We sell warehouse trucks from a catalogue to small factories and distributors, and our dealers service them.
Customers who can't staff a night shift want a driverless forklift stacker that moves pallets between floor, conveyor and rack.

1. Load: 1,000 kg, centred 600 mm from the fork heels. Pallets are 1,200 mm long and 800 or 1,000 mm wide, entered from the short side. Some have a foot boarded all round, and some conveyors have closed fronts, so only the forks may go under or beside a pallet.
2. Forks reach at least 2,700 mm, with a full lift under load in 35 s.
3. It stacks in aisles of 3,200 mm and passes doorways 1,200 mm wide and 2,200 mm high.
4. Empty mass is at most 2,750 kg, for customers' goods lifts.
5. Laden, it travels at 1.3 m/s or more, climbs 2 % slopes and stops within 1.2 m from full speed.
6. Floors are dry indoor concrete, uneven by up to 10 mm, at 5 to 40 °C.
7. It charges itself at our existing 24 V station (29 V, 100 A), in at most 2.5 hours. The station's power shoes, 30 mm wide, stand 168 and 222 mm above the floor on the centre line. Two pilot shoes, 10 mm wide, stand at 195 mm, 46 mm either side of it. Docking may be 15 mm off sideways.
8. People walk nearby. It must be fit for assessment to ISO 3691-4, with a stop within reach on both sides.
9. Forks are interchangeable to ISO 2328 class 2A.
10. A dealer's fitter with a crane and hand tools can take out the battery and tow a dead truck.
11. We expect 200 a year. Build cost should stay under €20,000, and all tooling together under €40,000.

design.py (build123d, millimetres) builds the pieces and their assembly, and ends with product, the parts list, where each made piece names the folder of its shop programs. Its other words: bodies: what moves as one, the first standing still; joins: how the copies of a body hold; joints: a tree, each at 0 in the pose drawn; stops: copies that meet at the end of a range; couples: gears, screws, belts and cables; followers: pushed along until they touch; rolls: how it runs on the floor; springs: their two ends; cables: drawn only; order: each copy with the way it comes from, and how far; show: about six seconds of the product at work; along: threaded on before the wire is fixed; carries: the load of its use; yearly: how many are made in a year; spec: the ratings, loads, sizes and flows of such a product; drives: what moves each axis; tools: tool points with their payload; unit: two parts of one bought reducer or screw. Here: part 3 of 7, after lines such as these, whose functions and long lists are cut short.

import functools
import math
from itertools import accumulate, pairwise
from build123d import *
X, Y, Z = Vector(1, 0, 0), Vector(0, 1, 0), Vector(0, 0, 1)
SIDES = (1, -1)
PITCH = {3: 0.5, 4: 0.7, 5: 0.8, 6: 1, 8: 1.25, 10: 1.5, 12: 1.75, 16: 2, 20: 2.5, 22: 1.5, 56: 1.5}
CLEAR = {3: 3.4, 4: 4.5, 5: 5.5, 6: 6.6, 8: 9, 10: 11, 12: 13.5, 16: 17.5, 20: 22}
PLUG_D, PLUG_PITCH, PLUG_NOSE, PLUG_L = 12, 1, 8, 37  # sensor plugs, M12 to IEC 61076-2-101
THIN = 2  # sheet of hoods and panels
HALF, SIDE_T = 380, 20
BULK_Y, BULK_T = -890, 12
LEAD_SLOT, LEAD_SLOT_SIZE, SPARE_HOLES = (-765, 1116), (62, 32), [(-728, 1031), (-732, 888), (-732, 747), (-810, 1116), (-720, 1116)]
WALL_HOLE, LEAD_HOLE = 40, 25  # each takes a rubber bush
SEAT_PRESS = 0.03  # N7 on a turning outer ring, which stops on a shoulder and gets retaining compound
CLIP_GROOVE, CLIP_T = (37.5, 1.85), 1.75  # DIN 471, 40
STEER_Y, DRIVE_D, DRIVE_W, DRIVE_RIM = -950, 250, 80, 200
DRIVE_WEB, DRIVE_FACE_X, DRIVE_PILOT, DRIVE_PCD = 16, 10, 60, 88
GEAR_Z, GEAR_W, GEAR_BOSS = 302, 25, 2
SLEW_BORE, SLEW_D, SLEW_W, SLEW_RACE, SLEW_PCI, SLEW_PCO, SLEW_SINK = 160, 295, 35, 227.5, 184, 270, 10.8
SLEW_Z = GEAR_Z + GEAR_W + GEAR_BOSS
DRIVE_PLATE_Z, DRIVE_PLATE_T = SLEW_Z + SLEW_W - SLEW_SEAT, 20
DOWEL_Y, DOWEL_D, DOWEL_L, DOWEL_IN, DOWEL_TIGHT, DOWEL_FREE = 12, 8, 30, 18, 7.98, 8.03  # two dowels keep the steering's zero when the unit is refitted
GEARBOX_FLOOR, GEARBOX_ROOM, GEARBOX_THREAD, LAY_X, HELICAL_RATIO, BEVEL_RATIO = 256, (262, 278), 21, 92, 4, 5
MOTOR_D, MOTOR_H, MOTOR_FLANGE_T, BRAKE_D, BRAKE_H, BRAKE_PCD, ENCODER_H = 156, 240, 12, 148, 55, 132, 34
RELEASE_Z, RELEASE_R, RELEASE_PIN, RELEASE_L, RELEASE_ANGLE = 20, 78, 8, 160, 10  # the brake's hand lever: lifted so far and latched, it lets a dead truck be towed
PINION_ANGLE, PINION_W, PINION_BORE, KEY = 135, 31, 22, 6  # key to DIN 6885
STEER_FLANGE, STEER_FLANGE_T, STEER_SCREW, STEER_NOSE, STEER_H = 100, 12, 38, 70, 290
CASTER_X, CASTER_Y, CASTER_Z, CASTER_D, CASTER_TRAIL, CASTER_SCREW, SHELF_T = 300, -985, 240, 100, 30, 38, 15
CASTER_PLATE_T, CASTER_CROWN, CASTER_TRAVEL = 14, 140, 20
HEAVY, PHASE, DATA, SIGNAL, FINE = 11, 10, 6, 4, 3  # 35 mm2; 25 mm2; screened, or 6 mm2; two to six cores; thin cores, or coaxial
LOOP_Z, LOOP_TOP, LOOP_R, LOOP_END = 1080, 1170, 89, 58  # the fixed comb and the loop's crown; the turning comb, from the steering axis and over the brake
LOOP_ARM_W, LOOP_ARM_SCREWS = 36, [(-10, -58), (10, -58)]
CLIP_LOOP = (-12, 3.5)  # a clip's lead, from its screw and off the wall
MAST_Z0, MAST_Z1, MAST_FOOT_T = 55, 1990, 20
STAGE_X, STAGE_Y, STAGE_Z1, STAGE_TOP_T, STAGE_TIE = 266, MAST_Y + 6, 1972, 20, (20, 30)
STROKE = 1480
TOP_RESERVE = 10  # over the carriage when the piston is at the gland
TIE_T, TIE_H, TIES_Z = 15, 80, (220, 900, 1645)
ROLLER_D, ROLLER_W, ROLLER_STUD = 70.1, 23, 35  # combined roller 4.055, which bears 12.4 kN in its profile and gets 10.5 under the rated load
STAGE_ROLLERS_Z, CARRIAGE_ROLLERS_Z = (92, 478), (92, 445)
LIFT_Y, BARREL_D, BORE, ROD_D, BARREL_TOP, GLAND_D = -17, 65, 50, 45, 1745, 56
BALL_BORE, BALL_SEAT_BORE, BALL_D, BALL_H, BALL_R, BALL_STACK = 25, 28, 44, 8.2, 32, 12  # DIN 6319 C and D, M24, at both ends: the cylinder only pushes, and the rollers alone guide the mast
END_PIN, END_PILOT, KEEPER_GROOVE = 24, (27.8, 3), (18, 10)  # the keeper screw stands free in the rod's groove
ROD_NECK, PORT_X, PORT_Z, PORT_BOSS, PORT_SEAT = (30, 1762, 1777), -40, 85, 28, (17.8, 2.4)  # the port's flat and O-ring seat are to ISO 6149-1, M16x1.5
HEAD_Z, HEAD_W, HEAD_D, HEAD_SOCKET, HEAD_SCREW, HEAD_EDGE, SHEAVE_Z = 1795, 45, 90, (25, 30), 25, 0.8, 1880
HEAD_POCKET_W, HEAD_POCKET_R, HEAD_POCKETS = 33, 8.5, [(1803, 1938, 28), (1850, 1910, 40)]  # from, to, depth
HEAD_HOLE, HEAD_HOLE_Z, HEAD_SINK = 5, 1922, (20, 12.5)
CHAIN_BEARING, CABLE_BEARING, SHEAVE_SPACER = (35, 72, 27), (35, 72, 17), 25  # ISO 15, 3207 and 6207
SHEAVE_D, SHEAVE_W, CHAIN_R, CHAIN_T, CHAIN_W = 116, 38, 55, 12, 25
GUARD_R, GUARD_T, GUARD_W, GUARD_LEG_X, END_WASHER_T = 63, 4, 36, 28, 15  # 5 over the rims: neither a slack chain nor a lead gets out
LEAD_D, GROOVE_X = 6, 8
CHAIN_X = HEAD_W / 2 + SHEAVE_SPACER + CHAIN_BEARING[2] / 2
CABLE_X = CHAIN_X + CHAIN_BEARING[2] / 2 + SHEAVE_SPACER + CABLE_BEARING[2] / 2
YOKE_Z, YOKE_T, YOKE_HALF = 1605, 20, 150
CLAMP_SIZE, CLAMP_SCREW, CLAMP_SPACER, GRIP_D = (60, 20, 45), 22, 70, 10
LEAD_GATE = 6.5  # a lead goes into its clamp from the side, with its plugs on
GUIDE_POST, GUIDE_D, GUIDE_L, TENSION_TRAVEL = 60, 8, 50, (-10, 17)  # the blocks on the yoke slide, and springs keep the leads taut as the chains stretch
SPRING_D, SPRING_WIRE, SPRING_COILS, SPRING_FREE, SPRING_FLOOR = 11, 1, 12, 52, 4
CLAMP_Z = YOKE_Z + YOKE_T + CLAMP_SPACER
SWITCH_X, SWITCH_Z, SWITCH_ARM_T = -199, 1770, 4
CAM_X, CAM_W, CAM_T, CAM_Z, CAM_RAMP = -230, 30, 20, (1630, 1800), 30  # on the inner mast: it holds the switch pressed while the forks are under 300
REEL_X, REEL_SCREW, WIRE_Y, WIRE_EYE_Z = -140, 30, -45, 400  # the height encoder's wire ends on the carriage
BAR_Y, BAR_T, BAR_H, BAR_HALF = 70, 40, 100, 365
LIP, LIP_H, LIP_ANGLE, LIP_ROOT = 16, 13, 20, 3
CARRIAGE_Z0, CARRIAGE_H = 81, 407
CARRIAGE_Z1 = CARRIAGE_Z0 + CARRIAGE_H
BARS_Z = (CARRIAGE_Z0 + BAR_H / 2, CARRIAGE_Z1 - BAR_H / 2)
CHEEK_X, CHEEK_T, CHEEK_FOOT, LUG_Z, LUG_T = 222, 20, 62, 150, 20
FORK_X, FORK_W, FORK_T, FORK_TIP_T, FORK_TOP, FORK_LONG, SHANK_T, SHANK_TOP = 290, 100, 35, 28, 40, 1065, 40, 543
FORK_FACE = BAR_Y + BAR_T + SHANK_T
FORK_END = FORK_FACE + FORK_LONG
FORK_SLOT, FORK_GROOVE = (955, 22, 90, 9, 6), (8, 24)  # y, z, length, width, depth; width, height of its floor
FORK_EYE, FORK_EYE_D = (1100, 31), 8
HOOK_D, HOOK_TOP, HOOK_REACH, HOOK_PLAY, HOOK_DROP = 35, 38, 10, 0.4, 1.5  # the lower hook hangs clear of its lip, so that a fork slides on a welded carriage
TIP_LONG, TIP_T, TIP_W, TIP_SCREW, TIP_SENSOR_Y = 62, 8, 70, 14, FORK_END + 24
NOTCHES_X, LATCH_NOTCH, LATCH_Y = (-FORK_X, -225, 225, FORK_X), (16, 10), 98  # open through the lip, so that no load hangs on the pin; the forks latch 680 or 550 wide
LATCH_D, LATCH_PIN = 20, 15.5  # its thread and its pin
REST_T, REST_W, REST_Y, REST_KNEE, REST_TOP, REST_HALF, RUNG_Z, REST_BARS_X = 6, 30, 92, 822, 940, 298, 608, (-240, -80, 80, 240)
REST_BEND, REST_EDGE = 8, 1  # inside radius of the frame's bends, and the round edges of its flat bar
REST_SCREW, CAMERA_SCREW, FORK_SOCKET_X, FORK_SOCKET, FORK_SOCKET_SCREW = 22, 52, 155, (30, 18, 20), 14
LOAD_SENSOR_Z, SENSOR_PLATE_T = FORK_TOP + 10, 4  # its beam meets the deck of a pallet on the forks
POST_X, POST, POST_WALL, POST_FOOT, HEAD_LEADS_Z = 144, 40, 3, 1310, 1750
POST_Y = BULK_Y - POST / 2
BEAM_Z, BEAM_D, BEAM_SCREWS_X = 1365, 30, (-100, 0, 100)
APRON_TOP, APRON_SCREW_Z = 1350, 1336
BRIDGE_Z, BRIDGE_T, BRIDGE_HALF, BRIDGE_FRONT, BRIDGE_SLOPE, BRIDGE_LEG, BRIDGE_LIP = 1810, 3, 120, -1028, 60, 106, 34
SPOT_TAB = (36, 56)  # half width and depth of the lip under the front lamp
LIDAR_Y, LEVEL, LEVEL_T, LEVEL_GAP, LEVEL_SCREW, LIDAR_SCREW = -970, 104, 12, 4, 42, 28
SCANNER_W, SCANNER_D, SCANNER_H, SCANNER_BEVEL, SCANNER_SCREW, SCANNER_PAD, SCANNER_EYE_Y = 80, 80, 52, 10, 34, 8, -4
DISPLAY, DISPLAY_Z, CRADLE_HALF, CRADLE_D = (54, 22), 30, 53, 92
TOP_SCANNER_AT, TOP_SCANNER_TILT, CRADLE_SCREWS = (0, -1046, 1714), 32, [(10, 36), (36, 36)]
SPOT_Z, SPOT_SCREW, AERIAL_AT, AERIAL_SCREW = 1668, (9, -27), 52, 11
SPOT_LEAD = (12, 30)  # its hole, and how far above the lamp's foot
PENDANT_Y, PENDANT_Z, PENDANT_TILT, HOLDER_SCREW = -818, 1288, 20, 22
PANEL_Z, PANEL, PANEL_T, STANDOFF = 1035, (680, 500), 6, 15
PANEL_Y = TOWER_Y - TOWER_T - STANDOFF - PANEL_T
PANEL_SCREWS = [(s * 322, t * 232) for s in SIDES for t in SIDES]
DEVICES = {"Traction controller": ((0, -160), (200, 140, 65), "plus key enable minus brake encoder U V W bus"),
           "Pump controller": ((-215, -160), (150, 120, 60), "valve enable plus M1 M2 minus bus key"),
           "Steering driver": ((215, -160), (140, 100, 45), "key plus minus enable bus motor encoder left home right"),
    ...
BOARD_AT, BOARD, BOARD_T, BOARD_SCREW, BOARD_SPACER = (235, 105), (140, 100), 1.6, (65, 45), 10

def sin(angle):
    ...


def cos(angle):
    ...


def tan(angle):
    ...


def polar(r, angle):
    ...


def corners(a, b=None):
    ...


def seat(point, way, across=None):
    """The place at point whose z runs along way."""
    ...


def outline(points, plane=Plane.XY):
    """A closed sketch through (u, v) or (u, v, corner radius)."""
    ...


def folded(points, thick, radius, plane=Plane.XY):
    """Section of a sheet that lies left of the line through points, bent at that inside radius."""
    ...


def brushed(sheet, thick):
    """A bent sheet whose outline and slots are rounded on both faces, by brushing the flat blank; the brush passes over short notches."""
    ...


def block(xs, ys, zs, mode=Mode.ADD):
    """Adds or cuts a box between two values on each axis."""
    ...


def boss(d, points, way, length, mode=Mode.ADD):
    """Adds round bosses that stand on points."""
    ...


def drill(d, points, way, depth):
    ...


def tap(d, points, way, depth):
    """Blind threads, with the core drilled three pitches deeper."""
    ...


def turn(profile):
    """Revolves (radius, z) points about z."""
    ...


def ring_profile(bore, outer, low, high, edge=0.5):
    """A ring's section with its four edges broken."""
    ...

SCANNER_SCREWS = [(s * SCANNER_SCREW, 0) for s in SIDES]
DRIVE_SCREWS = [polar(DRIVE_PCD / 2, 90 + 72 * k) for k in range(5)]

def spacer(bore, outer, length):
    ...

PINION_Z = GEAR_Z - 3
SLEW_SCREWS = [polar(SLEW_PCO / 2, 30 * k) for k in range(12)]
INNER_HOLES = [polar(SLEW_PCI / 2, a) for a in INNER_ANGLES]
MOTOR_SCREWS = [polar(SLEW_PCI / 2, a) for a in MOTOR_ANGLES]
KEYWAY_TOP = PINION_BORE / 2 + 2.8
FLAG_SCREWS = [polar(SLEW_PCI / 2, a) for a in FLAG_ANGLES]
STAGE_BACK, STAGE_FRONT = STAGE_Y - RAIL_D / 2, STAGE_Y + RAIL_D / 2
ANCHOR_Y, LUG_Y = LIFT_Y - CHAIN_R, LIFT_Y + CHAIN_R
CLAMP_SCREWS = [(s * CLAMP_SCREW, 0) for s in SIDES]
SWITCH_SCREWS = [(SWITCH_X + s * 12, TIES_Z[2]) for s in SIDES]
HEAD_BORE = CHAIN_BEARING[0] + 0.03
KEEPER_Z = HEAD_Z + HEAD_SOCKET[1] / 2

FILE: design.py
def make_crosshead():
    """About the sheaves' axis, x."""
    with BuildPart() as head:
        block((-HEAD_W / 2, HEAD_W / 2), (-HEAD_D / 2, HEAD_D / 2), (HEAD_Z - SHEAVE_Z, STAGE_Z1 - SHEAVE_Z))
        drill(HEAD_BORE, [(-HEAD_W / 2, 0, 0)], X, HEAD_W)
        chamfer(head.edges().filter_by(GeomType.CIRCLE).sort_by(Axis.X)[-1], HEAD_EDGE)
        drill(HEAD_SOCKET[0], [(0, 0, HEAD_Z - SHEAVE_Z)], Z, HEAD_SOCKET[1])
        drill(8, [(0, HEAD_D / 2, KEEPER_Z - SHEAVE_Z)], -Y, HEAD_D / 2)
        tap(12, [(0, s * HEAD_SCREW, STAGE_Z1 - SHEAVE_Z) for s in SIDES], -Z, 24)
        for low, high, deep in HEAD_POCKETS:
            with BuildSketch(Plane.XZ.offset(HEAD_D / 2)), Locations((0, (low + high) / 2 - SHEAVE_Z)):
                RectangleRounded(HEAD_POCKET_W, high - low, HEAD_POCKET_R)
            extrude(amount=-deep, mode=Mode.SUBTRACT)
        drill(HEAD_HOLE, [(0, HEAD_POCKETS[0][2] - HEAD_D / 2, HEAD_HOLE_Z - SHEAVE_Z)], Y, 6)
    return head.part


AXLE_END = CABLE_X + CABLE_BEARING[2] / 2


def sheave_axle_blank():
    r, end = CHAIN_BEARING[0] / 2, AXLE_END - 0.5
    with BuildPart() as blank:
        turn([(0, -end), (r - 1, -end), (r, 1 - end), (r, end - 1), (r - 1, end), (0, end)])
    return blank.part


def make_sheave_axle():
    with BuildPart() as axle:
        add(sheave_axle_blank())
        for s in SIDES:
            tap(10, [(0, 0, s * (AXLE_END - 0.5))], Z * -s, 25)
    return axle.part


def make_sheave_spacer():
    return spacer(CHAIN_BEARING[0] + 0.3, 43, SHEAVE_SPACER)


def sheave(bearing, grooves, tread):
    """grooves: (from, to) along the axis. The bearing stops on a shoulder at -z."""
    half, bore, stop, rim = SHEAVE_W / 2, (bearing[1] - SEAT_PRESS) / 2, -bearing[2] / 2, SHEAVE_D / 2
    cuts = [p for a, b in grooves for p in ((rim, a), (tread, a), (tread, b), (rim, b))]
    with BuildPart() as wheel:
        turn([(bore - 2.5, -half), (rim - 1, -half), (rim, 1 - half), *cuts, (rim, half - 1), (rim - 1, half), (bore + 1, half), (bore, half - 1), (bore, stop), (bore - 3, stop), (bore - 3, 0.5 - half)])
    return wheel.part


CHAIN_GROOVE, CHAIN_TREAD = (-CHAIN_W / 2 - 1.5, CHAIN_W / 2 + 1.5), CHAIN_R - CHAIN_T / 2 - 0.5
LEAD_GROOVES, LEAD_TREAD = [(x - 5, x + 5) for x in (-GROOVE_X, GROOVE_X)], CHAIN_R - LEAD_D / 2 - 0.5


def make_chain_sheave():
    return sheave(CHAIN_BEARING, [CHAIN_GROOVE], CHAIN_TREAD)


def make_cable_sheave():
    return sheave(CABLE_BEARING, LEAD_GROOVES, LEAD_TREAD)


def make_end_washer():
    with BuildPart() as washer:
        boss(44, [(0, 0, 0)], Z, END_WASHER_T)
        drill(CLEAR[10], [(0, 0, 0)], Z, END_WASHER_T)
    return washer.part


GUARD_X = AXLE_END + END_WASHER_T


def make_sheave_guard():
    """From the axle's end over both sheaves. Its inner leg ends just under the stage top, which keeps it from turning."""
    line = [(GUARD_LEG_X, STAGE_Z1 - SHEAVE_Z - 0.5), (GUARD_LEG_X, GUARD_R), (GUARD_X, GUARD_R), (GUARD_X, -GUARD_W / 2)]
    with BuildPart() as guard:
        extrude(folded(line, GUARD_T, GUARD_T, Plane.XZ), GUARD_W / 2, both=True)
        drill(CLEAR[10], [(GUARD_X, 0, 0)], X, GUARD_T)
    return guard.part


def lead_block():
    """Takes the slit grips of two leads, which come in through gates in its front."""
    width, deep, high = CLAMP_SIZE
    block((-width / 2, width / 2), (-deep / 2, deep / 2), (0, high))
    drill(GRIP_D, [(s * GROOVE_X, 0, 0) for s in SIDES], Z, high)
    for s in SIDES:
        block((s * GROOVE_X - LEAD_GATE / 2, s * GROOVE_X + LEAD_GATE / 2), (0, deep / 2), (0, high), Mode.SUBTRACT)


def make_cable_clamp():
    with BuildPart() as clamp:
        lead_block()
        drill(CLEAR[6], [(*p, 0) for p in CLAMP_SCREWS], Z, CLAMP_SIZE[2])
    return clamp.part


GUIDE_Z = YOKE_Z + YOKE_T + GUIDE_POST
SPRING_L = GUIDE_Z + GUIDE_L - CLAMP_Z - SPRING_FLOOR
TENSION_BORES = [(GUIDE_D + 0.3, 0), (SPRING_D + 0.5, SPRING_FLOOR), (13.5, SPRING_FLOOR + SPRING_L - TENSION_TRAVEL[1])]  # for guide, spring and the guide's head: diameter, floor


def make_tension_block():
    with BuildPart() as slider:
        lead_block()
        for d, floor in TENSION_BORES:
            drill(d, [(*p, floor) for p in CLAMP_SCREWS], Z, CLAMP_SIZE[2])
    return slider.part


def make_tension_spring():
    with BuildPart() as spring:
        boss(SPRING_D, [(0, 0, 0)], Z, SPRING_L)
        drill(SPRING_D - 2 * SPRING_WIRE, [(0, 0, 0)], Z, SPRING_L)
    return spring.part


def make_switch_cam():
    """Its ramp faces down, and swings the trailing lever back as the mast closes."""
    with BuildPart() as cam:
        extrude(outline([(0, CAM_Z[0]), (0, CAM_Z[1]), (-CAM_T, CAM_Z[1]), (-CAM_T, CAM_Z[0] + CAM_T / tan(CAM_RAMP))], Plane.YZ), CAM_W / 2, both=True)
    return cam.part


def make_switch_arm():
    with BuildPart() as arm:
        extrude(outline([(x, y, 3) for x, y in ((-23, -32), (23, -32), (23, SWITCH_Z - TIES_Z[2] + 38), (-23, SWITCH_Z - TIES_Z[2] + 38))]), SWITCH_ARM_T)
        with BuildSketch(), Locations(*[(x - SWITCH_X, 0) for x, z in SWITCH_SCREWS]):
            SlotCenterToCenter(30, CLEAR[6], 90)  # they set the height at which the switch lets go
        extrude(amount=SWITCH_ARM_T, mode=Mode.SUBTRACT)
        drill(4, [(s * 10, SWITCH_Z - TIES_Z[2] + s * 26, 0) for s in SIDES], Z, SWITCH_ARM_T)
    return arm.part


# ---------------------------------------------------------------- Carriage and forks

BAR_FRONT = BAR_Y + BAR_T
CHEEK_Z0, CHEEK_Z1 = MAST_Z0 + STAGE_TIE[1], STAGE_Z1 - STROKE - TOP_RESERVE
LATCH_Z = CARRIAGE_Z1 + HOOK_TOP
SENSOR_SCREWS = [(s * TIP_SCREW, 0) for s in SIDES]
FORK_SOCKET_SCREWS = [(0, s * FORK_SOCKET_SCREW) for s in SIDES]


def make_roller_cheek():
    back, step = STAGE_Y - 40, STAGE_FRONT - 5
    with BuildPart() as cheek:
        extrude(outline([(back, CHEEK_FOOT, 20), (step, CHEEK_FOOT, 10), (step, CHEEK_Z0, 3), (BAR_Y, CHEEK_Z0), (BAR_Y, CHEEK_Z1), (back, CHEEK_Z1, 20), (back, 370, 20), (-10, 310, 20), (-10, 265, 20), (back, 205, 20)], Plane.YZ), CHEEK_T / 2, both=True)
        drill(ROLLER_STUD, [(-CHEEK_T / 2, STAGE_Y, z) for z in CARRIAGE_ROLLERS_Z], X, CHEEK_T)
        drill(6, [(-CHEEK_T / 2, WIRE_Y, WIRE_EYE_Z)], X, CHEEK_T)
    return cheek.part


def fork_bar(side):
    """A bar with its lip milled from the solid, on top or, for side -1, underneath."""
    half, lip = BAR_H / 2, BAR_T - LIP
    section = [(0, -half), (BAR_T, -half), (BAR_T, half), (lip, half), (lip - LIP_H * tan(LIP_ANGLE), half - LIP_H, LIP_ROOT), (0, half - LIP_H)]
    extrude(outline([(p[0], side * p[1], *p[2:]) for p in section], Plane.YZ), BAR_HALF, both=True)


def make_upper_bar():
    wide, deep = LATCH_NOTCH
    with BuildPart() as bar:
        fork_bar(1)
        with Locations(*[(x, BAR_T / 2, BAR_H / 2) for x in NOTCHES_X]):
            Box(wide, BAR_T, 2 * deep, mode=Mode.SUBTRACT)
        for s in SIDES:
            tap(10, [(s * BAR_HALF, REST_Y - BAR_Y, t * REST_SCREW) for t in SIDES], X * -s, 20)
    return bar.part


def make_lower_bar():
    with BuildPart() as bar:
        fork_bar(-1)
        tap(5, [(s * CAMERA_SCREW, BAR_T / 2, BAR_H / 2) for s in SIDES], -Z, 12)
        tap(4, [(s * FORK_SOCKET_X + x, BAR_T / 2 + y, BAR_H / 2) for s in SIDES for x, y in FORK_SOCKET_SCREWS], -Z, 10)
        tap(5, [(x, BAR_T, z) for x, z in SENSOR_SCREWS], -Y, 12)
    return bar.part


def make_sensor_plate():
    """Hangs on the lower bar's front, well behind the forks' faces; the load sensor sits at its origin."""
    top = BARS_Z[0] - LOAD_SENSOR_Z
    with BuildPart() as plate:
        extrude(outline([(x, y, 4) for x, y in ((-24, -12), (24, -12), (24, top + 12), (-24, top + 12))]), -SENSOR_PLATE_T)
        drill(3, [(*p, 0) for p in SENSOR_SCREWS], -Z, SENSOR_PLATE_T)
        drill(CLEAR[5], [(x, top + y, 0) for x, y in SENSOR_SCREWS], -Z, SENSOR_PLATE_T)
    return plate.part


def make_chain_lug():
    """Takes a chain's anchor and, beside it, the clamp of two leads."""
    clamp = CABLE_X - CHAIN_X
    end = clamp + CLAMP_SCREW + 12
    with BuildPart() as lug:
        extrude(outline([(-15, -14, 6), (end, -14, 6), (end, BAR_Y - LUG_Y), (-25, BAR_Y - LUG_Y)]), LUG_T)
        drill(CLEAR[12], [(0, 0, 0)], Z, LUG_T)
        drill(6, [(clamp + x, y, 0) for x, y in CLAMP_SCREWS], Z, LUG_T)
    return lug.part


def fork_outline():
    """Blade and shank, (y, z)."""
    under = FORK_TOP - FORK_T
    return [(FORK_END, FORK_TOP), (FORK_FACE, FORK_TOP, 22), (FORK_FACE, SHANK_TOP, 4), (BAR_FRONT, SHANK_TOP, 4), (BAR_FRONT, under, 20), (FORK_FACE + 400, under), (FORK_END, FORK_TOP - FORK_TIP_T)]


def hook_outline(lip_z, side):
    """A hook round the upper lip or, for side -1, the lower one, (y, z)."""
    back, face = BAR_FRONT - HOOK_D, BAR_FRONT - LIP - HOOK_PLAY
    return [(y, lip_z + side * z) for y, z in ((BAR_FRONT, 0), (face, 0), (face - HOOK_REACH * tan(LIP_ANGLE), -HOOK_REACH), (back, -HOOK_REACH), (back, HOOK_TOP), (BAR_FRONT, HOOK_TOP))]


TIP_SCREWS = [(x, TIP_SENSOR_Y) for x, y in SENSOR_SCREWS]


def make_fork():
    """A forged fork arm, as its maker sends it: with hooks, tip plate and the groove for the tip sensor's lead."""
    y, z, long, wide, deep = FORK_SLOT
    with BuildPart() as fork:
        for section in (fork_outline(), hook_outline(CARRIAGE_Z1, 1), hook_outline(CARRIAGE_Z0 - HOOK_DROP, -1)):
            extrude(outline(section, Plane.YZ), FORK_W / 2, both=True)
        extrude(outline([(-FORK_W / 2, FORK_END), (FORK_W / 2, FORK_END), (TIP_W / 2, FORK_END + TIP_LONG, 12), (-TIP_W / 2, FORK_END + TIP_LONG, 12)], Plane.XY.offset(FORK_TOP)), -TIP_T)
        block((-FORK_GROOVE[0] / 2, FORK_GROOVE[0] / 2), (0, FORK_END + 1), (0, FORK_GROOVE[1]), Mode.SUBTRACT)
        for s in SIDES:
            with BuildSketch(Plane.YZ.offset(s * FORK_W / 2)), Locations((y, z)):
                SlotOverall(long, wide)
            extrude(amount=-s * deep, mode=Mode.SUBTRACT)
        drill(FORK_EYE_D, [(-FORK_W / 2, *FORK_EYE)], X, FORK_W)
        drill(3, [(*p, FORK_TOP) for p in TIP_SCREWS], -Z, TIP_T)
        drill(LATCH_D, [(0, LATCH_Y, LATCH_Z)], -Z, 24)
        drill(LATCH_D - PITCH[LATCH_D], [(0, LATCH_Y, LATCH_Z)], -Z, HOOK_TOP + HOOK_REACH)
    return fork.part


REST_X = BAR_HALF + REST_T
REST_SIDE = [(REST_X, BARS_Z[1] - BAR_H / 2), (REST_X, REST_KNEE), (REST_HALF, REST_TOP)]
REST_LINE = REST_SIDE + [(-x, z) for x, z in REST_SIDE[::-1]]


def make_backrest():
    with BuildPart() as frame:
        extrude(folded(REST_LINE, REST_T, REST_BEND, Plane.XZ), REST_W / 2, both=True)
        fillet(frame.edges().filter_by(lambda e: e.center().Z > REST_SIDE[0][1] + 1 and abs(e.center().Y) > REST_W / 4), REST_EDGE)
        drill(CLEAR[10], [(-REST_X, 0, BARS_Z[1] + t * REST_SCREW) for t in SIDES], X, 2 * REST_X)
    return frame.part


def make_backrest_rung():
    with BuildPart() as rung:
        block((-BAR_HALF, BAR_HALF), (-REST_W / 2, REST_W / 2), (0, REST_T))
    return rung.part


def make_backrest_bar():
    with BuildPart() as bar:
        block((-REST_T / 2, REST_T / 2), (-10, 10), (0, REST_TOP - RUNG_Z - 2 * REST_T))
    return bar.part


# ---------------------------------------------------------------- Gantry

def bridge_slope(side):
    """The outer face of a side flange: its origin is where it meets the top's plane over the post, its y runs down the slope."""
    return Plane((side * BRIDGE_HALF, POST_Y, BRIDGE_Z), Y * -side, (side * sin(BRIDGE_SLOPE), 0, cos(BRIDGE_SLOPE)))


LIDAR_SCREWS = corners(LIDAR_SCREW)
TOP_SCANNER = Plane(TOP_SCANNER_AT, -X, (0, cos(TOP_SCANNER_TILT), -sin(TOP_SCANNER_TILT)))
FRONT_SPOT = seat((0, BRIDGE_FRONT, BRIDGE_Z - 17), -Y, X)
SPOT_SEATS = [seat((s * (POST_X + POST / 2), POST_Y, SPOT_Z), X * s, Y * s) for s in SIDES] + [FRONT_SPOT]
AERIAL_SEATS = [bridge_slope(s).location * Pos(0, AERIAL_AT) for s in SIDES]
POST_TOP = BRIDGE_Z - (POST_X - BRIDGE_HALF) * tan(BRIDGE_SLOPE) - BRIDGE_T / cos(BRIDGE_SLOPE)
SPOT_SCREWS = [(s * SPOT_SCREW[0], SPOT_SCREW[1]) for s in SIDES]

def make_post():
    """Its outer wall is at +x."""
    half = POST / 2
    with BuildPart() as post:
        with BuildSketch(Plane.XY.offset(POST_FOOT)):
            RectangleRounded(POST, POST, POST_WALL + 1)
            RectangleRounded(POST - 2 * POST_WALL, POST - 2 * POST_WALL, 1, mode=Mode.SUBTRACT)
        extrude(amount=BRIDGE_Z - POST_FOOT)
        split(bisect_by=Plane((0, 0, POST_TOP), z_dir=bridge_slope(1).z_dir), keep=Keep.BOTTOM)
        drill(3, [(half, y, SPOT_Z + z) for y, z in SPOT_SCREWS], -X, POST_WALL)
        drill(SPOT_LEAD[0], [(half, 0, SPOT_Z + SPOT_LEAD[1])], -X, POST_WALL)
        drill(5, [(half, 0, APRON_SCREW_Z)], -X, POST_WALL)
        drill(LEAD_HOLE, [(-half, 0, HEAD_LEADS_Z)], X, POST_WALL)  # the head's leads enter here
    return post.part


def make_gantry_beam():
    with BuildPart() as beam:
        block((POST / 2 - POST_X, POST_X - POST / 2), (-BEAM_D, 0), (-POST / 2, POST / 2))
        drill(CLEAR[8], [(x, 0, 0) for x in BEAM_SCREWS_X], -Y, BEAM_D)
    return beam.part


def gantry_apron_blank():
    """Wraps the feet of both posts and hides the leads between them."""
    out, front = POST_X + POST / 2, -POST / 2
    with BuildPart() as apron:
        extrude(folded([(out, POST / 2 - 5), (out, front), (-out, front), (-out, POST / 2 - 5)], THIN, THIN, Plane.XY.offset(POST_FOOT)), APRON_TOP - POST_FOOT)
        drill(CLEAR[5], [(-out - THIN, 0, APRON_SCREW_Z)], X, 2 * (out + THIN))
    return apron.part


def make_gantry_apron():
    return brushed(gantry_apron_blank(), THIN)


def bridge_blank():
    foot = (BRIDGE_HALF + BRIDGE_LEG * cos(BRIDGE_SLOPE), BRIDGE_Z - BRIDGE_LEG * sin(BRIDGE_SLOPE))
    edge = BRIDGE_FRONT + 2 * BRIDGE_T
    with BuildPart() as bridge:
        extrude(folded([foot, (BRIDGE_HALF, BRIDGE_Z), (-BRIDGE_HALF, BRIDGE_Z), (-foot[0], foot[1])], BRIDGE_T, BRIDGE_T, Plane.XZ.offset(-BULK_Y)), BULK_Y - edge)
        for s in SIDES:
            extrude(outline([(s * (POST_Y - edge), 14), (s * POST / 2, BRIDGE_LEG), (s * POST / 2, 150), (s * 150, 150), (s * 150, 14)], bridge_slope(s)), 5, both=True, mode=Mode.SUBTRACT)
        extrude(folded([(edge + 10, BRIDGE_Z), (BRIDGE_FRONT, BRIDGE_Z), (BRIDGE_FRONT, BRIDGE_Z - BRIDGE_LIP)], BRIDGE_T, BRIDGE_T, Plane.YZ), BRIDGE_HALF - 12, both=True)
        block((-SPOT_TAB[0], SPOT_TAB[0]), (BRIDGE_FRONT, BRIDGE_FRONT + BRIDGE_T), (BRIDGE_Z - SPOT_TAB[1], BRIDGE_Z - BRIDGE_LIP))
        drill(CLEAR[5], [(x, LIDAR_Y + y, BRIDGE_Z) for x, y in corners(LEVEL_SCREW)], -Z, BRIDGE_T)
        with Locations(*[FRONT_SPOT * Pos(p) for p in SPOT_SCREWS], *[place * Pos(s * AERIAL_SCREW, 0) for place in AERIAL_SEATS for s in SIDES]):
            Cylinder(1.5, 4 * BRIDGE_T, mode=Mode.SUBTRACT)
        with Locations(FRONT_SPOT * Pos(0, -8), *AERIAL_SEATS):
            Cylinder(3, 4 * BRIDGE_T, mode=Mode.SUBTRACT)  # for the leads
    return bridge.part


def make_bridge():
    return brushed(bridge_blank(), BRIDGE_T)


CRADLE_SEATS = [TOP_SCANNER.location * seat((s * (CRADLE_HALF + BRIDGE_T), *p), X * s) for s in SIDES for p in CRADLE_SCREWS]


def make_hanger():
    top = BRIDGE_Z - BRIDGE_T
    with BuildPart() as cheek:
        extrude(outline([(BRIDGE_FRONT + 8, top), (-945, top), (-945, 1785, 10), (-997, 1676, 14), (BRIDGE_FRONT - 2, 1722, 14), (BRIDGE_FRONT + 8, 1760)], Plane.YZ), BRIDGE_T / 2, both=True)
        drill(CLEAR[3], [(-BRIDGE_T, p.position.Y, p.position.Z) for p in CRADLE_SEATS[:2]], X, 2 * BRIDGE_T)
    return cheek.part


def make_cradle():
    """In the scanner's frame: it covers the scanner's base and sides."""
    with BuildPart() as cradle:
        extrude(folded([(-CRADLE_HALF, SCANNER_H), (-CRADLE_HALF, -BRIDGE_T), (CRADLE_HALF, -BRIDGE_T), (CRADLE_HALF, SCANNER_H)], BRIDGE_T, 2.5, Plane.XZ), CRADLE_D / 2, both=True)
        drill(CLEAR[5], [(*p, 0) for p in SCANNER_SCREWS], -Z, BRIDGE_T)
        drill(3, [(-CRADLE_HALF, *p) for p in CRADLE_SCREWS], X, 2 * CRADLE_HALF)
    return cradle.part


def level_plate(inner_hole):
    with BuildPart() as plate:
        with BuildSketch():
            RectangleRounded(LEVEL, LEVEL, 5)
        extrude(amount=LEVEL_T)
        drill(CLEAR[5], [(*p, 0) for p in corners(LEVEL_SCREW)], Z, LEVEL_T)
        drill(inner_hole, [(*p, 0) for p in LIDAR_SCREWS], Z, LEVEL_T)
    return plate.part


def make_lidar_base():
    return level_plate(12)


def make_lidar_table():
    return level_plate(CLEAR[5])


HOLDER = seat((HALF, PENDANT_Y, PENDANT_Z), X, Y)


def make_pendant_holder():
    """Its foot lies on z = 0; the pendant's magnet sits on the leaning arm."""
    with BuildPart() as holder:
        extrude(folded([(-46, 0), (-12, 0), (-12 + 84 * cos(PENDANT_TILT), 84 * sin(PENDANT_TILT))], BRIDGE_T, BRIDGE_T, Plane.YZ), 36, both=True)
        drill(CLEAR[6], [(s * HOLDER_SCREW, -32, 0) for s in SIDES], Z, BRIDGE_T)
    return holder.part


# ---------------------------------------------------------------- Electrical plate

PANEL_SEAT = seat((0, PANEL_Y, PANEL_Z), -Y, X)


def device_screws(name):
    width, high, deep = DEVICES[name][1]
    return corners(width / 2 + 7, high / 2 - 10) if high > 80 else [(s * (width / 2 + 7), 0) for s in SIDES]


DEVICE_SCREWS = [(at[0] + x, at[1] + y) for name, (at, size, tags) in DEVICES.items() for x, y in device_screws(name)]
BOARD_SCREWS = [(BOARD_AT[0] + x, BOARD_AT[1] + y) for x, y in corners(*BOARD_SCREW)]


def make_electrical_plate():
    with BuildPart() as plate:
        with BuildSketch():
            RectangleRounded(*PANEL, 8)
        extrude(amount=-PANEL_T)
        for d, points in ((CLEAR[6], PANEL_SCREWS), (4, DEVICE_SCREWS), (3, BOARD_SCREWS)):
            drill(d, [(*p, 0) for p in points], -Z, PANEL_T)
    return plate.part


def make_distribution_board():
    with BuildPart() as board:
        with BuildSketch():
            Rectangle(*BOARD)
        extrude(amount=BOARD_T)
        drill(3.2, [(*p, 0) for p in corners(*BOARD_SCREW)], Z, BOARD_T)
    return board.part


# ---------------------------------------------------------------- Bought parts

ORIGIN = [(0, 0, 0)]
HEADS = {"ISO4762": {3: (5.5, 3, 2.5), 4: (7, 4, 3), 5: (8.5, 5, 4), 6: (10, 6, 5), 8: (13, 8, 6), 10: (16, 10, 8), 12: (18, 12, 10)},
         "ISO7380": {3: (5.7, 1.65, 2), 4: (7.6, 2.2, 2.5), 5: (9.5, 2.75, 3), 6: (10.5, 3.3, 4), 8: (14, 4.4, 5), 10: (17.5, 5.5, 6)},
         "ISO4017": {10: (16, 6.4, 0), 12: (18, 7.5, 0), 16: (24, 10, 0), 20: (30, 12.5, 0)}}  # across, high, socket


def hexagon(flats, low, high, mode=Mode.ADD):
    extrude(outline([polar(flats / 2 / cos(30), 60 * k) for k in range(6)], Plane.XY.offset(low)), high - low, mode=mode)


@functools.cache
def screw(standard, d, length):
    across, high, socket = HEADS[standard][d]
    with BuildPart() as piece:
        shank = [(0, -length), (d / 2 - 0.5, -length), (d / 2, 0.5 - length), (d / 2, 0)]
        if standard == "ISO4017":
            turn([*shank, (0, 0)])
            hexagon(across, 0, high)
        else:
            crown = [(across / 2, 0.9 * high), (0.45 * across, high)] if standard == "ISO4762" else [(across / 2, 0.15 * high), (0.42 * across, 0.6 * high), (0.62 * socket, high)]
            turn([*shank, (across / 2, 0), *crown, (0, high)])
            hexagon(socket, 0.45 * high, high, Mode.SUBTRACT)
    return piece.part


def ring(bore, outer, low, high):
    with BuildPart() as piece:
        boss(outer, [(0, 0, low)], Z, high - low)
        drill(bore, [(0, 0, low)], Z, high - low)
    return piece.part


def nut(d, flats, high):
    with BuildPart() as piece:
        hexagon(flats, 0, high)
        drill(d, ORIGIN, Z, high)
    return piece.part


def make_dome_nut():
    with BuildPart() as piece:
        hexagon(8, 0, 4)
        turn([(0, 4), (3.8, 4), (3.8, 10, 3.6), (0, 10)])
        drill(5, ORIGIN, Z, 6)
    return piece.part


def revolved(profile):
    with BuildPart() as piece:
        turn(profile)
    return piece.part


def bearing_ring(size, outer):
    """One ring of a sealed ball bearing; the outer one has the seals."""
    bore, across, width = size
    land, rim = bore / 2 + (across - bore) / 8, across / 2 - (across - bore) / 8
    if outer:
        return revolved([(rim, 0), (across / 2 - 1, 0), (across / 2, 1), (across / 2, width - 1), (across / 2 - 1, width), (rim, width), (rim, width - 1), (land + 0.05, width - 1), (land + 0.05, 1), (rim, 1)])
    return revolved(ring_profile(bore, 2 * land, 0, width))


def tyre(bore, outer, width):
    return revolved([(bore / 2, 0), (outer / 2, 0, 5), (outer / 2, width, 5), (bore / 2, width)])


def bush(hole, length):
    """A rubber lining for a hole that cables pass; its flange lies on z = 0."""
    r = hole / 2 + 0.2
    return revolved([(r - 2.7, -length), (r - 1, -length), (r, 1 - length), (r, 0), (r + 3.3, 0), (r + 3.3, 2.5, 1), (r - 2.7, 2.5, 1)])


def make_slot_bush():
    with BuildPart() as lining:
        for grow, low, high, mode in ((0.4, -16, 0, Mode.ADD), (7, 0, 2.5, Mode.ADD), (-5, -16, 2.5, Mode.SUBTRACT)):
            with BuildSketch(Plane.XY.offset(low)):
                SlotOverall(*[size + grow for size in LEAD_SLOT_SIZE])
            extrude(amount=high - low, mode=mode)
    return lining.part


def make_post_plug():
    with BuildPart() as plug:
        with BuildSketch():
            RectangleRounded(*[POST - 2 * POST_WALL + 0.4] * 2, 2)
            Circle(12, mode=Mode.SUBTRACT)
        extrude(amount=15)
        chamfer(plug.faces().sort_by(Axis.Z)[-1].outer_wire().edges(), 1)
    return plug.part


def make_lead_grip():
    """Its bore is drawn as the lead has opened it."""
    r, bore = GRIP_D / 2 + 0.2, LEAD_D / 2
    return revolved([(bore, -20), (r - 1, -20), (r, -19), (r, 0), (r + 2, 0), (r + 2, 2), (bore, 2)])


def make_lead_clip():
    with BuildPart() as clip:
        block((-6, 6), (CLIP_LOOP[0], 7), (0, 1.5))
        boss(6.8, [(-6, *CLIP_LOOP)], X, 12)
        drill(3, [(-6, *CLIP_LOOP)], X, 12)
        drill(CLEAR[6], ORIGIN, Z, 1.5)
    return clip.part


EYE_Z, EYE_R = 11, 7


def make_wire_eye():
    with BuildPart() as eye:
        turn([(0, -12), (3, -12), (3, 0), (6, 0), (6, 4), (0, 4)])
        with Locations(seat((0, 0, EYE_Z), X)):
            Torus(EYE_R, 2)
    return eye.part


def make_circlip():
    with BuildPart() as clip:
        add(ring(CLIP_GROOVE[0], CLIP_GROOVE[0] + 9, 0, CLIP_T))
        block((-2.5, 2.5), (-30, 0), (0, CLIP_T), Mode.SUBTRACT)
    return clip.part


WHEEL_Z = DRIVE_D / 2
INPUT_TOP, INPUT_HUB_TOP = SLEW_Z + 18, GEARBOX_ROOM[1] + 36
INPUT_BORE, INPUT_COLLAR = 42, 10  # the input pinion goes in on the motor's shaft: it passes the neck, whose lip seal runs on its collar
HELICAL_Z = (GEARBOX_ROOM[0] + 0.2, GEARBOX_ROOM[1] - 0.2)


def make_gearbox():
    """Iron case of the helical and bevel pairs, about the steering axis."""
    low, high = GEARBOX_ROOM
    with BuildPart() as case:
        boss(170, [(58, 0, WHEEL_Z)], X, 82)
        fillet(case.edges().group_by(Axis.X)[-1], 12)
        boss(96, [(30, 0, WHEEL_Z)], X, 28)
        block((58, 126), (-45, 45), (WHEEL_Z, GEARBOX_FLOOR))
        boss(216, [(0, 0, GEARBOX_FLOOR)], Z, GEAR_Z - GEARBOX_FLOOR)
        boss(160, [(LAY_X, 0, GEARBOX_FLOOR)], Z, GEAR_Z - GEARBOX_FLOOR)
        boss(SLEW_BORE - 0.06, [(0, 0, GEAR_Z)], Z, INPUT_TOP - GEAR_Z)
        drill(150, [(66, 0, WHEEL_Z)], X, 54)
        drill(50, [(30, 0, WHEEL_Z)], X, 102)
        drill(44, [(LAY_X, 0, WHEEL_Z)], Z, 150)
        drill(150, [(LAY_X, 0, low)], Z, high - low)
        drill(INPUT_BORE, [(0, 0, low)], Z, INPUT_TOP - low)
        drill(10, [(*p, GEAR_Z) for p in INNER_HOLES], -Z, GEARBOX_THREAD)
    return case.part


ROTOR_R, ROTOR_END, KEY_LONG = 10, 28, 25  # the motor's shaft ends, and the length of the lower one
ROTOR_JOURNAL_R, ROTOR_SHOULDER = 15, INPUT_HUB_TOP - SLEW_Z - SLEW_W  # the pinion has no bearing of its own: the motor's journal reaches down the neck to its hub
ROTOR_KEYS = (ROTOR_SHOULDER - (ROTOR_END + KEY_LONG) / 2, MOTOR_H + 2.5)  # where the keys begin


def keyed_hub(profile, low, high):
    with BuildPart() as hub:
        turn(profile)
        block((0, ROTOR_R + 2.8), (-KEY / 2, KEY / 2), (low, high), Mode.SUBTRACT)
    return hub.part


def make_gearbox_input():
    """The helical pinion, which comes loose with its gearbox and is pressed onto the motor's shaft up to its shoulder."""
    top, bore, collar = INPUT_HUB_TOP, ROTOR_R - 0.008, (INPUT_BORE - 0.1) / 2
    floor, step = top - ROTOR_END - 1, top - INPUT_COLLAR
    return keyed_hub([(0, HELICAL_Z[0]), (18.9, HELICAL_Z[0]), (18.9, HELICAL_Z[1]), (18, HELICAL_Z[1]), (18, step), (collar - 1, step), (collar, step + 2), (collar, top),
                      (bore + 0.5, top), (bore, top - 0.5), (bore, floor), (0, floor)], floor, top)


def make_gearbox_layshaft():
    return revolved([(0, 172), (11, 172), (14, 200), (21.95, 200), (21.95, HELICAL_Z[0]), (73, HELICAL_Z[0]), (73, HELICAL_Z[1]), (0, HELICAL_Z[1])])


def make_gearbox_output():
    with BuildPart() as shaft:
        turn([(0, -4), (DRIVE_PILOT / 2 - 0.03, -4), (DRIVE_PILOT / 2 - 0.03, DRIVE_FACE_X), (58, DRIVE_FACE_X), (58, 29.8), (24.95, 29.8), (24.95, 66.2), (72, 66.2), (72, 77), (24.95, 80), (24.95, 131), (0, 131)])
        drill(12, [(*p, DRIVE_FACE_X) for p in DRIVE_SCREWS], Z, 20)
    return shaft.part


def make_slewing_outer_ring():
    with BuildPart() as piece:
        add(ring(SLEW_RACE + 0.1, SLEW_D, 0, SLEW_W))
        drill(CLEAR[10], [(*p, 0) for p in SLEW_SCREWS], Z, SLEW_W)
        drill(17.5, [(*p, 0) for p in SLEW_SCREWS], Z, SLEW_SINK)
    return piece.part


def make_slewing_inner_ring():
    with BuildPart() as piece:
        add(ring(SLEW_BORE, SLEW_RACE, 0, SLEW_W))
        drill(CLEAR[10], [(*p, 0) for p in INNER_HOLES], Z, SLEW_W)
        drill(17.5, [(*p, SLEW_W) for p in INNER_HOLES], -Z, SLEW_SINK)
    return piece.part


BRAKE_SCREWS = [polar(BRAKE_PCD / 2, 90 + 120 * k) for k in range(3)]
ENCODER_SCREWS = [(s * 34, 0) for s in SIDES]
COLLAR_H, COLLAR_SCREW = 10, 5
COLLAR_SEAT = seat((0, -ROTOR_R - COLLAR_SCREW, ENCODER_H + COLLAR_H / 2), -Y)
MOTOR_STUDS = {tag: (x, -LOOP_R - PHASE / 2, MOTOR_H) for tag, x in zip("UVW", (-20, 0, 20))}
BRAKE_ENTRY_Z, ENCODER_ENTRY_Z, ENCODER_R = BRAKE_H - 10, 18, 29


def make_traction_motor():
    fins = [p for z in range(40, 170, 16) for p in ((MOTOR_D / 2, z), (MOTOR_D / 2 - 4, z), (MOTOR_D / 2 - 4, z + 8), (MOTOR_D / 2, z + 8))]
    with BuildPart() as motor:
        turn([(ROTOR_JOURNAL_R, -8), (SLEW_BORE / 2 - 0.03, -8), (SLEW_BORE / 2 - 0.03, 0), (103, 0), (103, MOTOR_FLANGE_T), (MOTOR_D / 2, MOTOR_FLANGE_T), *fins, (MOTOR_D / 2, MOTOR_H), (12.5, MOTOR_H), (12.5, MOTOR_H - 24), (48, MOTOR_H - 24), (48, 24), (ROTOR_JOURNAL_R, 24)])
        block((-32, 32), (-108, -70), (MOTOR_H - 55, MOTOR_H))
        drill(CLEAR[10], [(*p, 0) for p in MOTOR_SCREWS + FLAG_SCREWS], Z, MOTOR_FLANGE_T)
        drill(6, [(*p, MOTOR_H) for p in BRAKE_SCREWS], -Z, 16)
    return motor.part


def make_traction_rotor():
    foot, top, journal = ROTOR_SHOULDER - ROTOR_END, MOTOR_H + BRAKE_H + ENCODER_H + COLLAR_H, ROTOR_JOURNAL_R - 0.05
    with BuildPart() as rotor:
        turn([(0, foot), (ROTOR_R, foot), (ROTOR_R, ROTOR_SHOULDER), (journal, ROTOR_SHOULDER), (journal, 24.2), (20, 24.2), (20, 34), (47, 34), (47, MOTOR_H - 34), (20, MOTOR_H - 34), (20, MOTOR_H - 24.2), (12.45, MOTOR_H - 24.2), (12.45, MOTOR_H + 1),
              (ROTOR_R, MOTOR_H + 1), (ROTOR_R, top), (0, top)])
        for z in ROTOR_KEYS:
            block((ROTOR_R - 3.5, ROTOR_R), (-KEY / 2, KEY / 2), (z, z + KEY_LONG), Mode.SUBTRACT)
    return rotor.part


def make_brake():
    with BuildPart() as brake:
        turn([(59, 0), (BRAKE_D / 2, 0), (BRAKE_D / 2, BRAKE_H), (18, BRAKE_H), (18, 10), (59, 10)])
        drill(CLEAR[6], [(*p, 0) for p in BRAKE_SCREWS], Z, BRAKE_H)
        drill(3, [(*p, BRAKE_H) for p in ENCODER_SCREWS], -Z, 8)
        drill(5, [(*p, BRAKE_H) for p in LOOP_ARM_SCREWS], -Z, 10)
        for s in SIDES:
            boss(RELEASE_PIN, [(0, s * (BRAKE_D / 2 - 1), RELEASE_Z)], Y * s, 11)
    return brake.part


def make_brake_lever():
    """The stirrup of the hand release, about its pins' axis y."""
    with BuildPart() as lever:
        add(ring(2 * RELEASE_R, 2 * RELEASE_R + 8, -8, 8))
        block((-RELEASE_L, -8), (-RELEASE_L, RELEASE_L), (-8, 8), Mode.SUBTRACT)
        drill(RELEASE_PIN + 0.2, [(0, -RELEASE_L, 0)], Y, 2 * RELEASE_L)
        boss(10, [(RELEASE_L, 0, 0)], -X, RELEASE_L - RELEASE_R - 2)
        boss(20, [(RELEASE_L, 0, 0)], -X, 45)
    return lever.part


def make_brake_disc():
    return keyed_hub([(ROTOR_R, 1), (57, 1), (57, 9.8), (16, 9.8), (16, 29), (ROTOR_R, 29)], 1, 29)


def make_encoder():
    with BuildPart() as encoder:
        turn([(13, 0), (39, 0), (39, 2), (ENCODER_R, 2), (ENCODER_R, ENCODER_H), (13, ENCODER_H)])
        drill(CLEAR[3], [(*p, 0) for p in ENCODER_SCREWS], Z, 2)
    return encoder.part


def make_encoder_hub():
    with BuildPart() as hub:
        turn([(ROTOR_R, 1), (12.95, 1), (12.95, ENCODER_H + 0.1), (15, ENCODER_H + 0.1), (15, ENCODER_H + COLLAR_H), (ROTOR_R, ENCODER_H + COLLAR_H)])
        drill(4, [(0, 0, COLLAR_SEAT.position.Z)], -Y, 15)
    return hub.part


DRIVE_PLATE_TOP = DRIVE_PLATE_Z + DRIVE_PLATE_T
SHAFT_SHOULDER = PINION_Z + PINION_W - DRIVE_PLATE_TOP


def make_steering_motor():
    """Servo motor, absolute encoder and planetary reducer; its flange lies on z = 0."""
    with BuildPart() as motor:
        with BuildSketch():
            RectangleRounded(STEER_FLANGE, STEER_FLANGE, 10)
        extrude(amount=STEER_FLANGE_T)
        turn([(0, 0), (0, SHAFT_SHOULDER + 5), (STEER_NOSE / 2 - 1, SHAFT_SHOULDER + 5), (STEER_NOSE / 2, SHAFT_SHOULDER + 6), (STEER_NOSE / 2, 0)])
        boss(86, ORIGIN, Z, 125)
        with BuildSketch(Plane.XY.offset(125)):
            RectangleRounded(62, 62, 8)
        extrude(amount=STEER_H - 125)
        drill(28, [(0, 0, SHAFT_SHOULDER)], Z, 60)
        drill(60, [(0, 0, 2)], Z, 30)
        drill(CLEAR[8], [(*p, 0) for p in corners(STEER_SCREW)], Z, STEER_FLANGE_T)
    return motor.part


def make_steering_shaft():
    end = SHAFT_SHOULDER - PINION_W + 0.5
    with BuildPart() as shaft:
        turn([(0, end), (PINION_BORE / 2 - 0.5, end), (PINION_BORE / 2 - 0.01, end + 0.5), (PINION_BORE / 2 - 0.01, SHAFT_SHOULDER), (13.95, SHAFT_SHOULDER), (13.95, 2.2), (29, 2.2), (29, 31.8), (0, 31.8)])
        block((KEYWAY_TOP - 0.3 - KEY, 20), (-KEY / 2, KEY / 2), (end + 3, end + 3 + KEY_LONG), Mode.SUBTRACT)
        drill(8, [(0, 0, end)], Z, 22)
    return shaft.part


def make_key():
    """x = 0 is its shaft's surface."""
    with BuildPart() as key:
        block((-3.5, KEY - 3.5), (-KEY / 2, KEY / 2), (0, KEY_LONG))
        chamfer(key.edges().filter_by(Axis.Z), 0.3)
    return key.part


def make_dowel():
    r = DOWEL_D / 2
    return revolved([(0, 0), (r - 0.8, 0), (r, 0.8), (r, DOWEL_L - 0.8), (r - 0.8, DOWEL_L), (0, DOWEL_L)])


RAM_R, RAM_COLLAR = 28, (31, 196, 206)  # radius, from, to


def make_caster_plate():
    """With the spring's housing; z = 0 is the floor."""
    collar, low, high = RAM_COLLAR
    with BuildPart() as plate:
        with BuildSketch(Plane.XY.offset(CASTER_Z)):
            RectangleRounded(100, 100, 8)
        extrude(amount=-CASTER_PLATE_T)
        boss(72, [(0, 0, CASTER_Z)], -Z, CASTER_Z - CASTER_CROWN - CASTER_TRAVEL)
        drill(2 * RAM_R + 0.1, [(0, 0, low)], -Z, low)
        drill(2 * collar + 0.1, [(0, 0, low)], Z, high - low + CASTER_TRAVEL)
        drill(CLEAR[8], [(*p, CASTER_Z) for p in corners(CASTER_SCREW)], -Z, CASTER_PLATE_T)
    return plate.part


def make_caster_ram():
    """Slides in the housing against the spring, and carries the swivel's bearing."""
    collar, low, high = RAM_COLLAR
    return revolved([(20, CASTER_CROWN), (RAM_R, CASTER_CROWN), (RAM_R, low), (collar, low), (collar, high), (0, high), (0, 180), (24, 180), (24, 170), (20, 170)])


def make_caster_fork():
    axle = CASTER_D / 2
    with BuildPart() as fork:
        turn([(0, 112), (40, 112), (40, CASTER_CROWN - 0.1), (19.95, CASTER_CROWN - 0.1), (19.95, 170.1), (23, 170.1), (23, 179.9), (0, 179.9)])
        for x in (-25, 19):
            extrude(outline([(30, 114), (-30, 114), (-CASTER_TRAIL - 18, axle - 16, 10), (18 - CASTER_TRAIL, axle - 16, 10)], Plane.YZ.offset(x)), 6)
        boss(15, [(-25, -CASTER_TRAIL, axle)], X, 50)
    return fork.part


def make_caster_wheel():
    return revolved([(7.55, -18.9), (16, -18.9), (16, -18), (CASTER_D / 2, -18, 4), (CASTER_D / 2, 18, 4), (16, 18), (16, 18.9), (7.55, 18.9)])


ROLLER_END, ROLLER_STEP = 36.1, 30.5  # of the side guide, with the shims that set its play; of the stud


def make_roller_stud():
    """Of a combined mast roller; it is welded in before the roller goes on."""
    pin, low = ROLLER_STUD / 2 - 0.03, ROLLER_END - 3 - ROLLER_W
    return revolved([(0, -7.5), (pin - 1, -7.5), (pin, -6.5), (pin, 0), (24, 0), (24, low - 0.1), (20, low - 0.1), (20, ROLLER_STEP), (0, ROLLER_STEP)])


def make_roller_guide():
    """Goes on the stud's end with the unit's own screws, keeps the roller on, and bears on the channel's web."""
    return revolved([(0, ROLLER_STEP), (23.5, ROLLER_STEP), (23.5, ROLLER_END), (0, ROLLER_END)])


def make_roller():
    low, high = ROLLER_END - 3 - ROLLER_W, ROLLER_END - 3
    return revolved([(20.05, low), (ROLLER_D / 2, low, 3), (ROLLER_D / 2, high, 3), (23.7, high), (23.7, ROLLER_STEP - 0.1), (20.05, ROLLER_STEP - 0.1)])


PISTON_Z, GLAND_Z = (101, 195), BARREL_TOP - 32  # the long piston is the stop tube
GLAND_FOOT, BARREL_Z, ROD_SHOULDER = PISTON_Z[1] + STROKE, MAST_Z0 + BALL_STACK, HEAD_Z - BALL_STACK
BALL_CENTRE = BALL_H - math.sqrt(BALL_R**2 - (BALL_BORE / 2) ** 2)


def make_ball_washer():
    """z = 0 is its flat face."""
    with BuildPart() as washer:
        add(ring(BALL_BORE, BALL_D, 0, BALL_STACK))
        with Locations((0, 0, BALL_CENTRE)):
            Sphere(BALL_R, mode=Mode.INTERSECT)
    return washer.part


def make_ball_seat():
    """As it lies on its washer, with a cone of 120 degrees."""
    apex, rim, bore = BALL_CENTRE + BALL_R / sin(60), BALL_STACK - BALL_H, BALL_SEAT_BORE / 2
    return revolved([(bore, apex - bore / tan(60)), ((apex - rim) * tan(60), rim), (BALL_D / 2, rim), (BALL_D / 2, BALL_STACK), (bore, BALL_STACK)])


def make_cylinder_barrel():
    r, pin, (pilot, deep) = BARREL_D / 2, END_PIN / 2, END_PILOT
    with BuildPart() as barrel:
        turn([(0, MAST_Z0 - 18), (pin - 1, MAST_Z0 - 18), (pin, MAST_Z0 - 17), (pin, BARREL_Z - deep), (pilot / 2, BARREL_Z - deep), (pilot / 2, BARREL_Z), (r - 1, BARREL_Z), (r, BARREL_Z + 1), (r, GLAND_Z),
              (GLAND_D / 2, GLAND_Z), (GLAND_D / 2, GLAND_FOOT - 3), (BORE / 2, GLAND_FOOT - 6), (BORE / 2, PISTON_Z[0] - 3), (4, PISTON_Z[0] - 3), (4, PORT_Z - 4), (0, PORT_Z - 4)])
        boss(PORT_BOSS, [(PORT_X, 0, PORT_Z)], X, 14)
        for d, depth in (PORT_SEAT, (16, 18), (7, -PORT_X)):
            drill(d, [(PORT_X, 0, PORT_Z)], X, depth)
    return barrel.part


def make_cylinder_gland():
    """With the rod's guide rings and its wiper."""
    r, rod = BARREL_D / 2, ROD_D / 2 + 0.05
    return revolved([(rod, GLAND_FOOT), (GLAND_D / 2, GLAND_FOOT), (GLAND_D / 2, GLAND_Z), (r, GLAND_Z), (r, BARREL_TOP - 3), (r - 3, BARREL_TOP), (rod + 4, BARREL_TOP), (rod + 1, BARREL_TOP + 4), (rod, BARREL_TOP + 4)])


def make_cylinder_rod():
    r, rod, pin, (neck, low, high), (pilot, deep) = BORE / 2 - 0.05, ROD_D / 2, END_PIN / 2, ROD_NECK, END_PILOT
    root, half, top = KEEPER_GROOVE[0] / 2, KEEPER_GROOVE[1] / 2, HEAD_Z + HEAD_SOCKET[1] - 2
    return revolved([(0, PISTON_Z[0]), (r, PISTON_Z[0]), (r, PISTON_Z[1]), (rod, PISTON_Z[1]), (rod, low), (neck / 2, low, 3), (neck / 2, high, 3), (rod, high), (rod, ROD_SHOULDER),
                     (pilot / 2, ROD_SHOULDER), (pilot / 2, ROD_SHOULDER + deep), (pin, ROD_SHOULDER + deep),
                     (pin, KEEPER_Z - half), (root, KEEPER_Z - half), (root, KEEPER_Z + half), (pin, KEEPER_Z + half), (pin, top - 2), (pin - 2, top), (0, top)])


def make_burst_valve():
    with BuildPart() as valve:
        boss(16, ORIGIN, -Z, 14)
        hexagon(22, 0, 26)
        drill(7, [(0, 0, -14)], Z, 40)
    return valve.part


def set_screw(d, length):
    with BuildPart() as piece:
        turn([(0, -length), (3 * d / 8, -length), (d / 2, d / 8 - length), (d / 2, 0), (0, 0)])
        hexagon(d / 2, -d / 2, 0, Mode.SUBTRACT)
    return piece.part


ANCHOR_THREAD, ANCHOR_TOP, ANCHOR_NUT_H = (-34, 60), 97, 10.8


def make_chain_anchor():
    """z = 0 is the face that its lower nut bears on."""
    with BuildPart() as anchor:
        boss(12, [(0, 0, ANCHOR_THREAD[0])], Z, ANCHOR_TOP - ANCHOR_THREAD[0])
        block((-CHAIN_W / 2 - 2, CHAIN_W / 2 + 2), (-8, 8), (ANCHOR_THREAD[1], ANCHOR_TOP))
        boss(6, [(-CHAIN_W / 2 - 4, 0, ANCHOR_TOP - 10)], X, CHAIN_W + 8)
    return anchor.part


def make_guide_post():
    with BuildPart() as post:
        hexagon(10, 0, GUIDE_POST)
        boss(6, ORIGIN, -Z, 10)
        drill(6, [(0, 0, GUIDE_POST)], -Z, 14)
    return post.part


def make_guide_screw():
    """z = 0 is its shoulder's lower end."""
    r, head = GUIDE_D / 2, GUIDE_L + 5.5
    with BuildPart() as piece:
        turn([(0, -11), (2.5, -11), (3, -10.5), (3, 0), (r, 0), (r, GUIDE_L), (6.5, GUIDE_L), (6.5, head - 0.5), (6, head), (0, head)])
        hexagon(4, head - 3.3, head, Mode.SUBTRACT)
    return piece.part


def make_sensor_plug():
    return revolved([(0, -PLUG_NOSE), (PLUG_D / 2, -PLUG_NOSE), (PLUG_D / 2, 0), (7.5, 0), (7.5, PLUG_L - 11), (4.5, PLUG_L), (0, PLUG_L)])
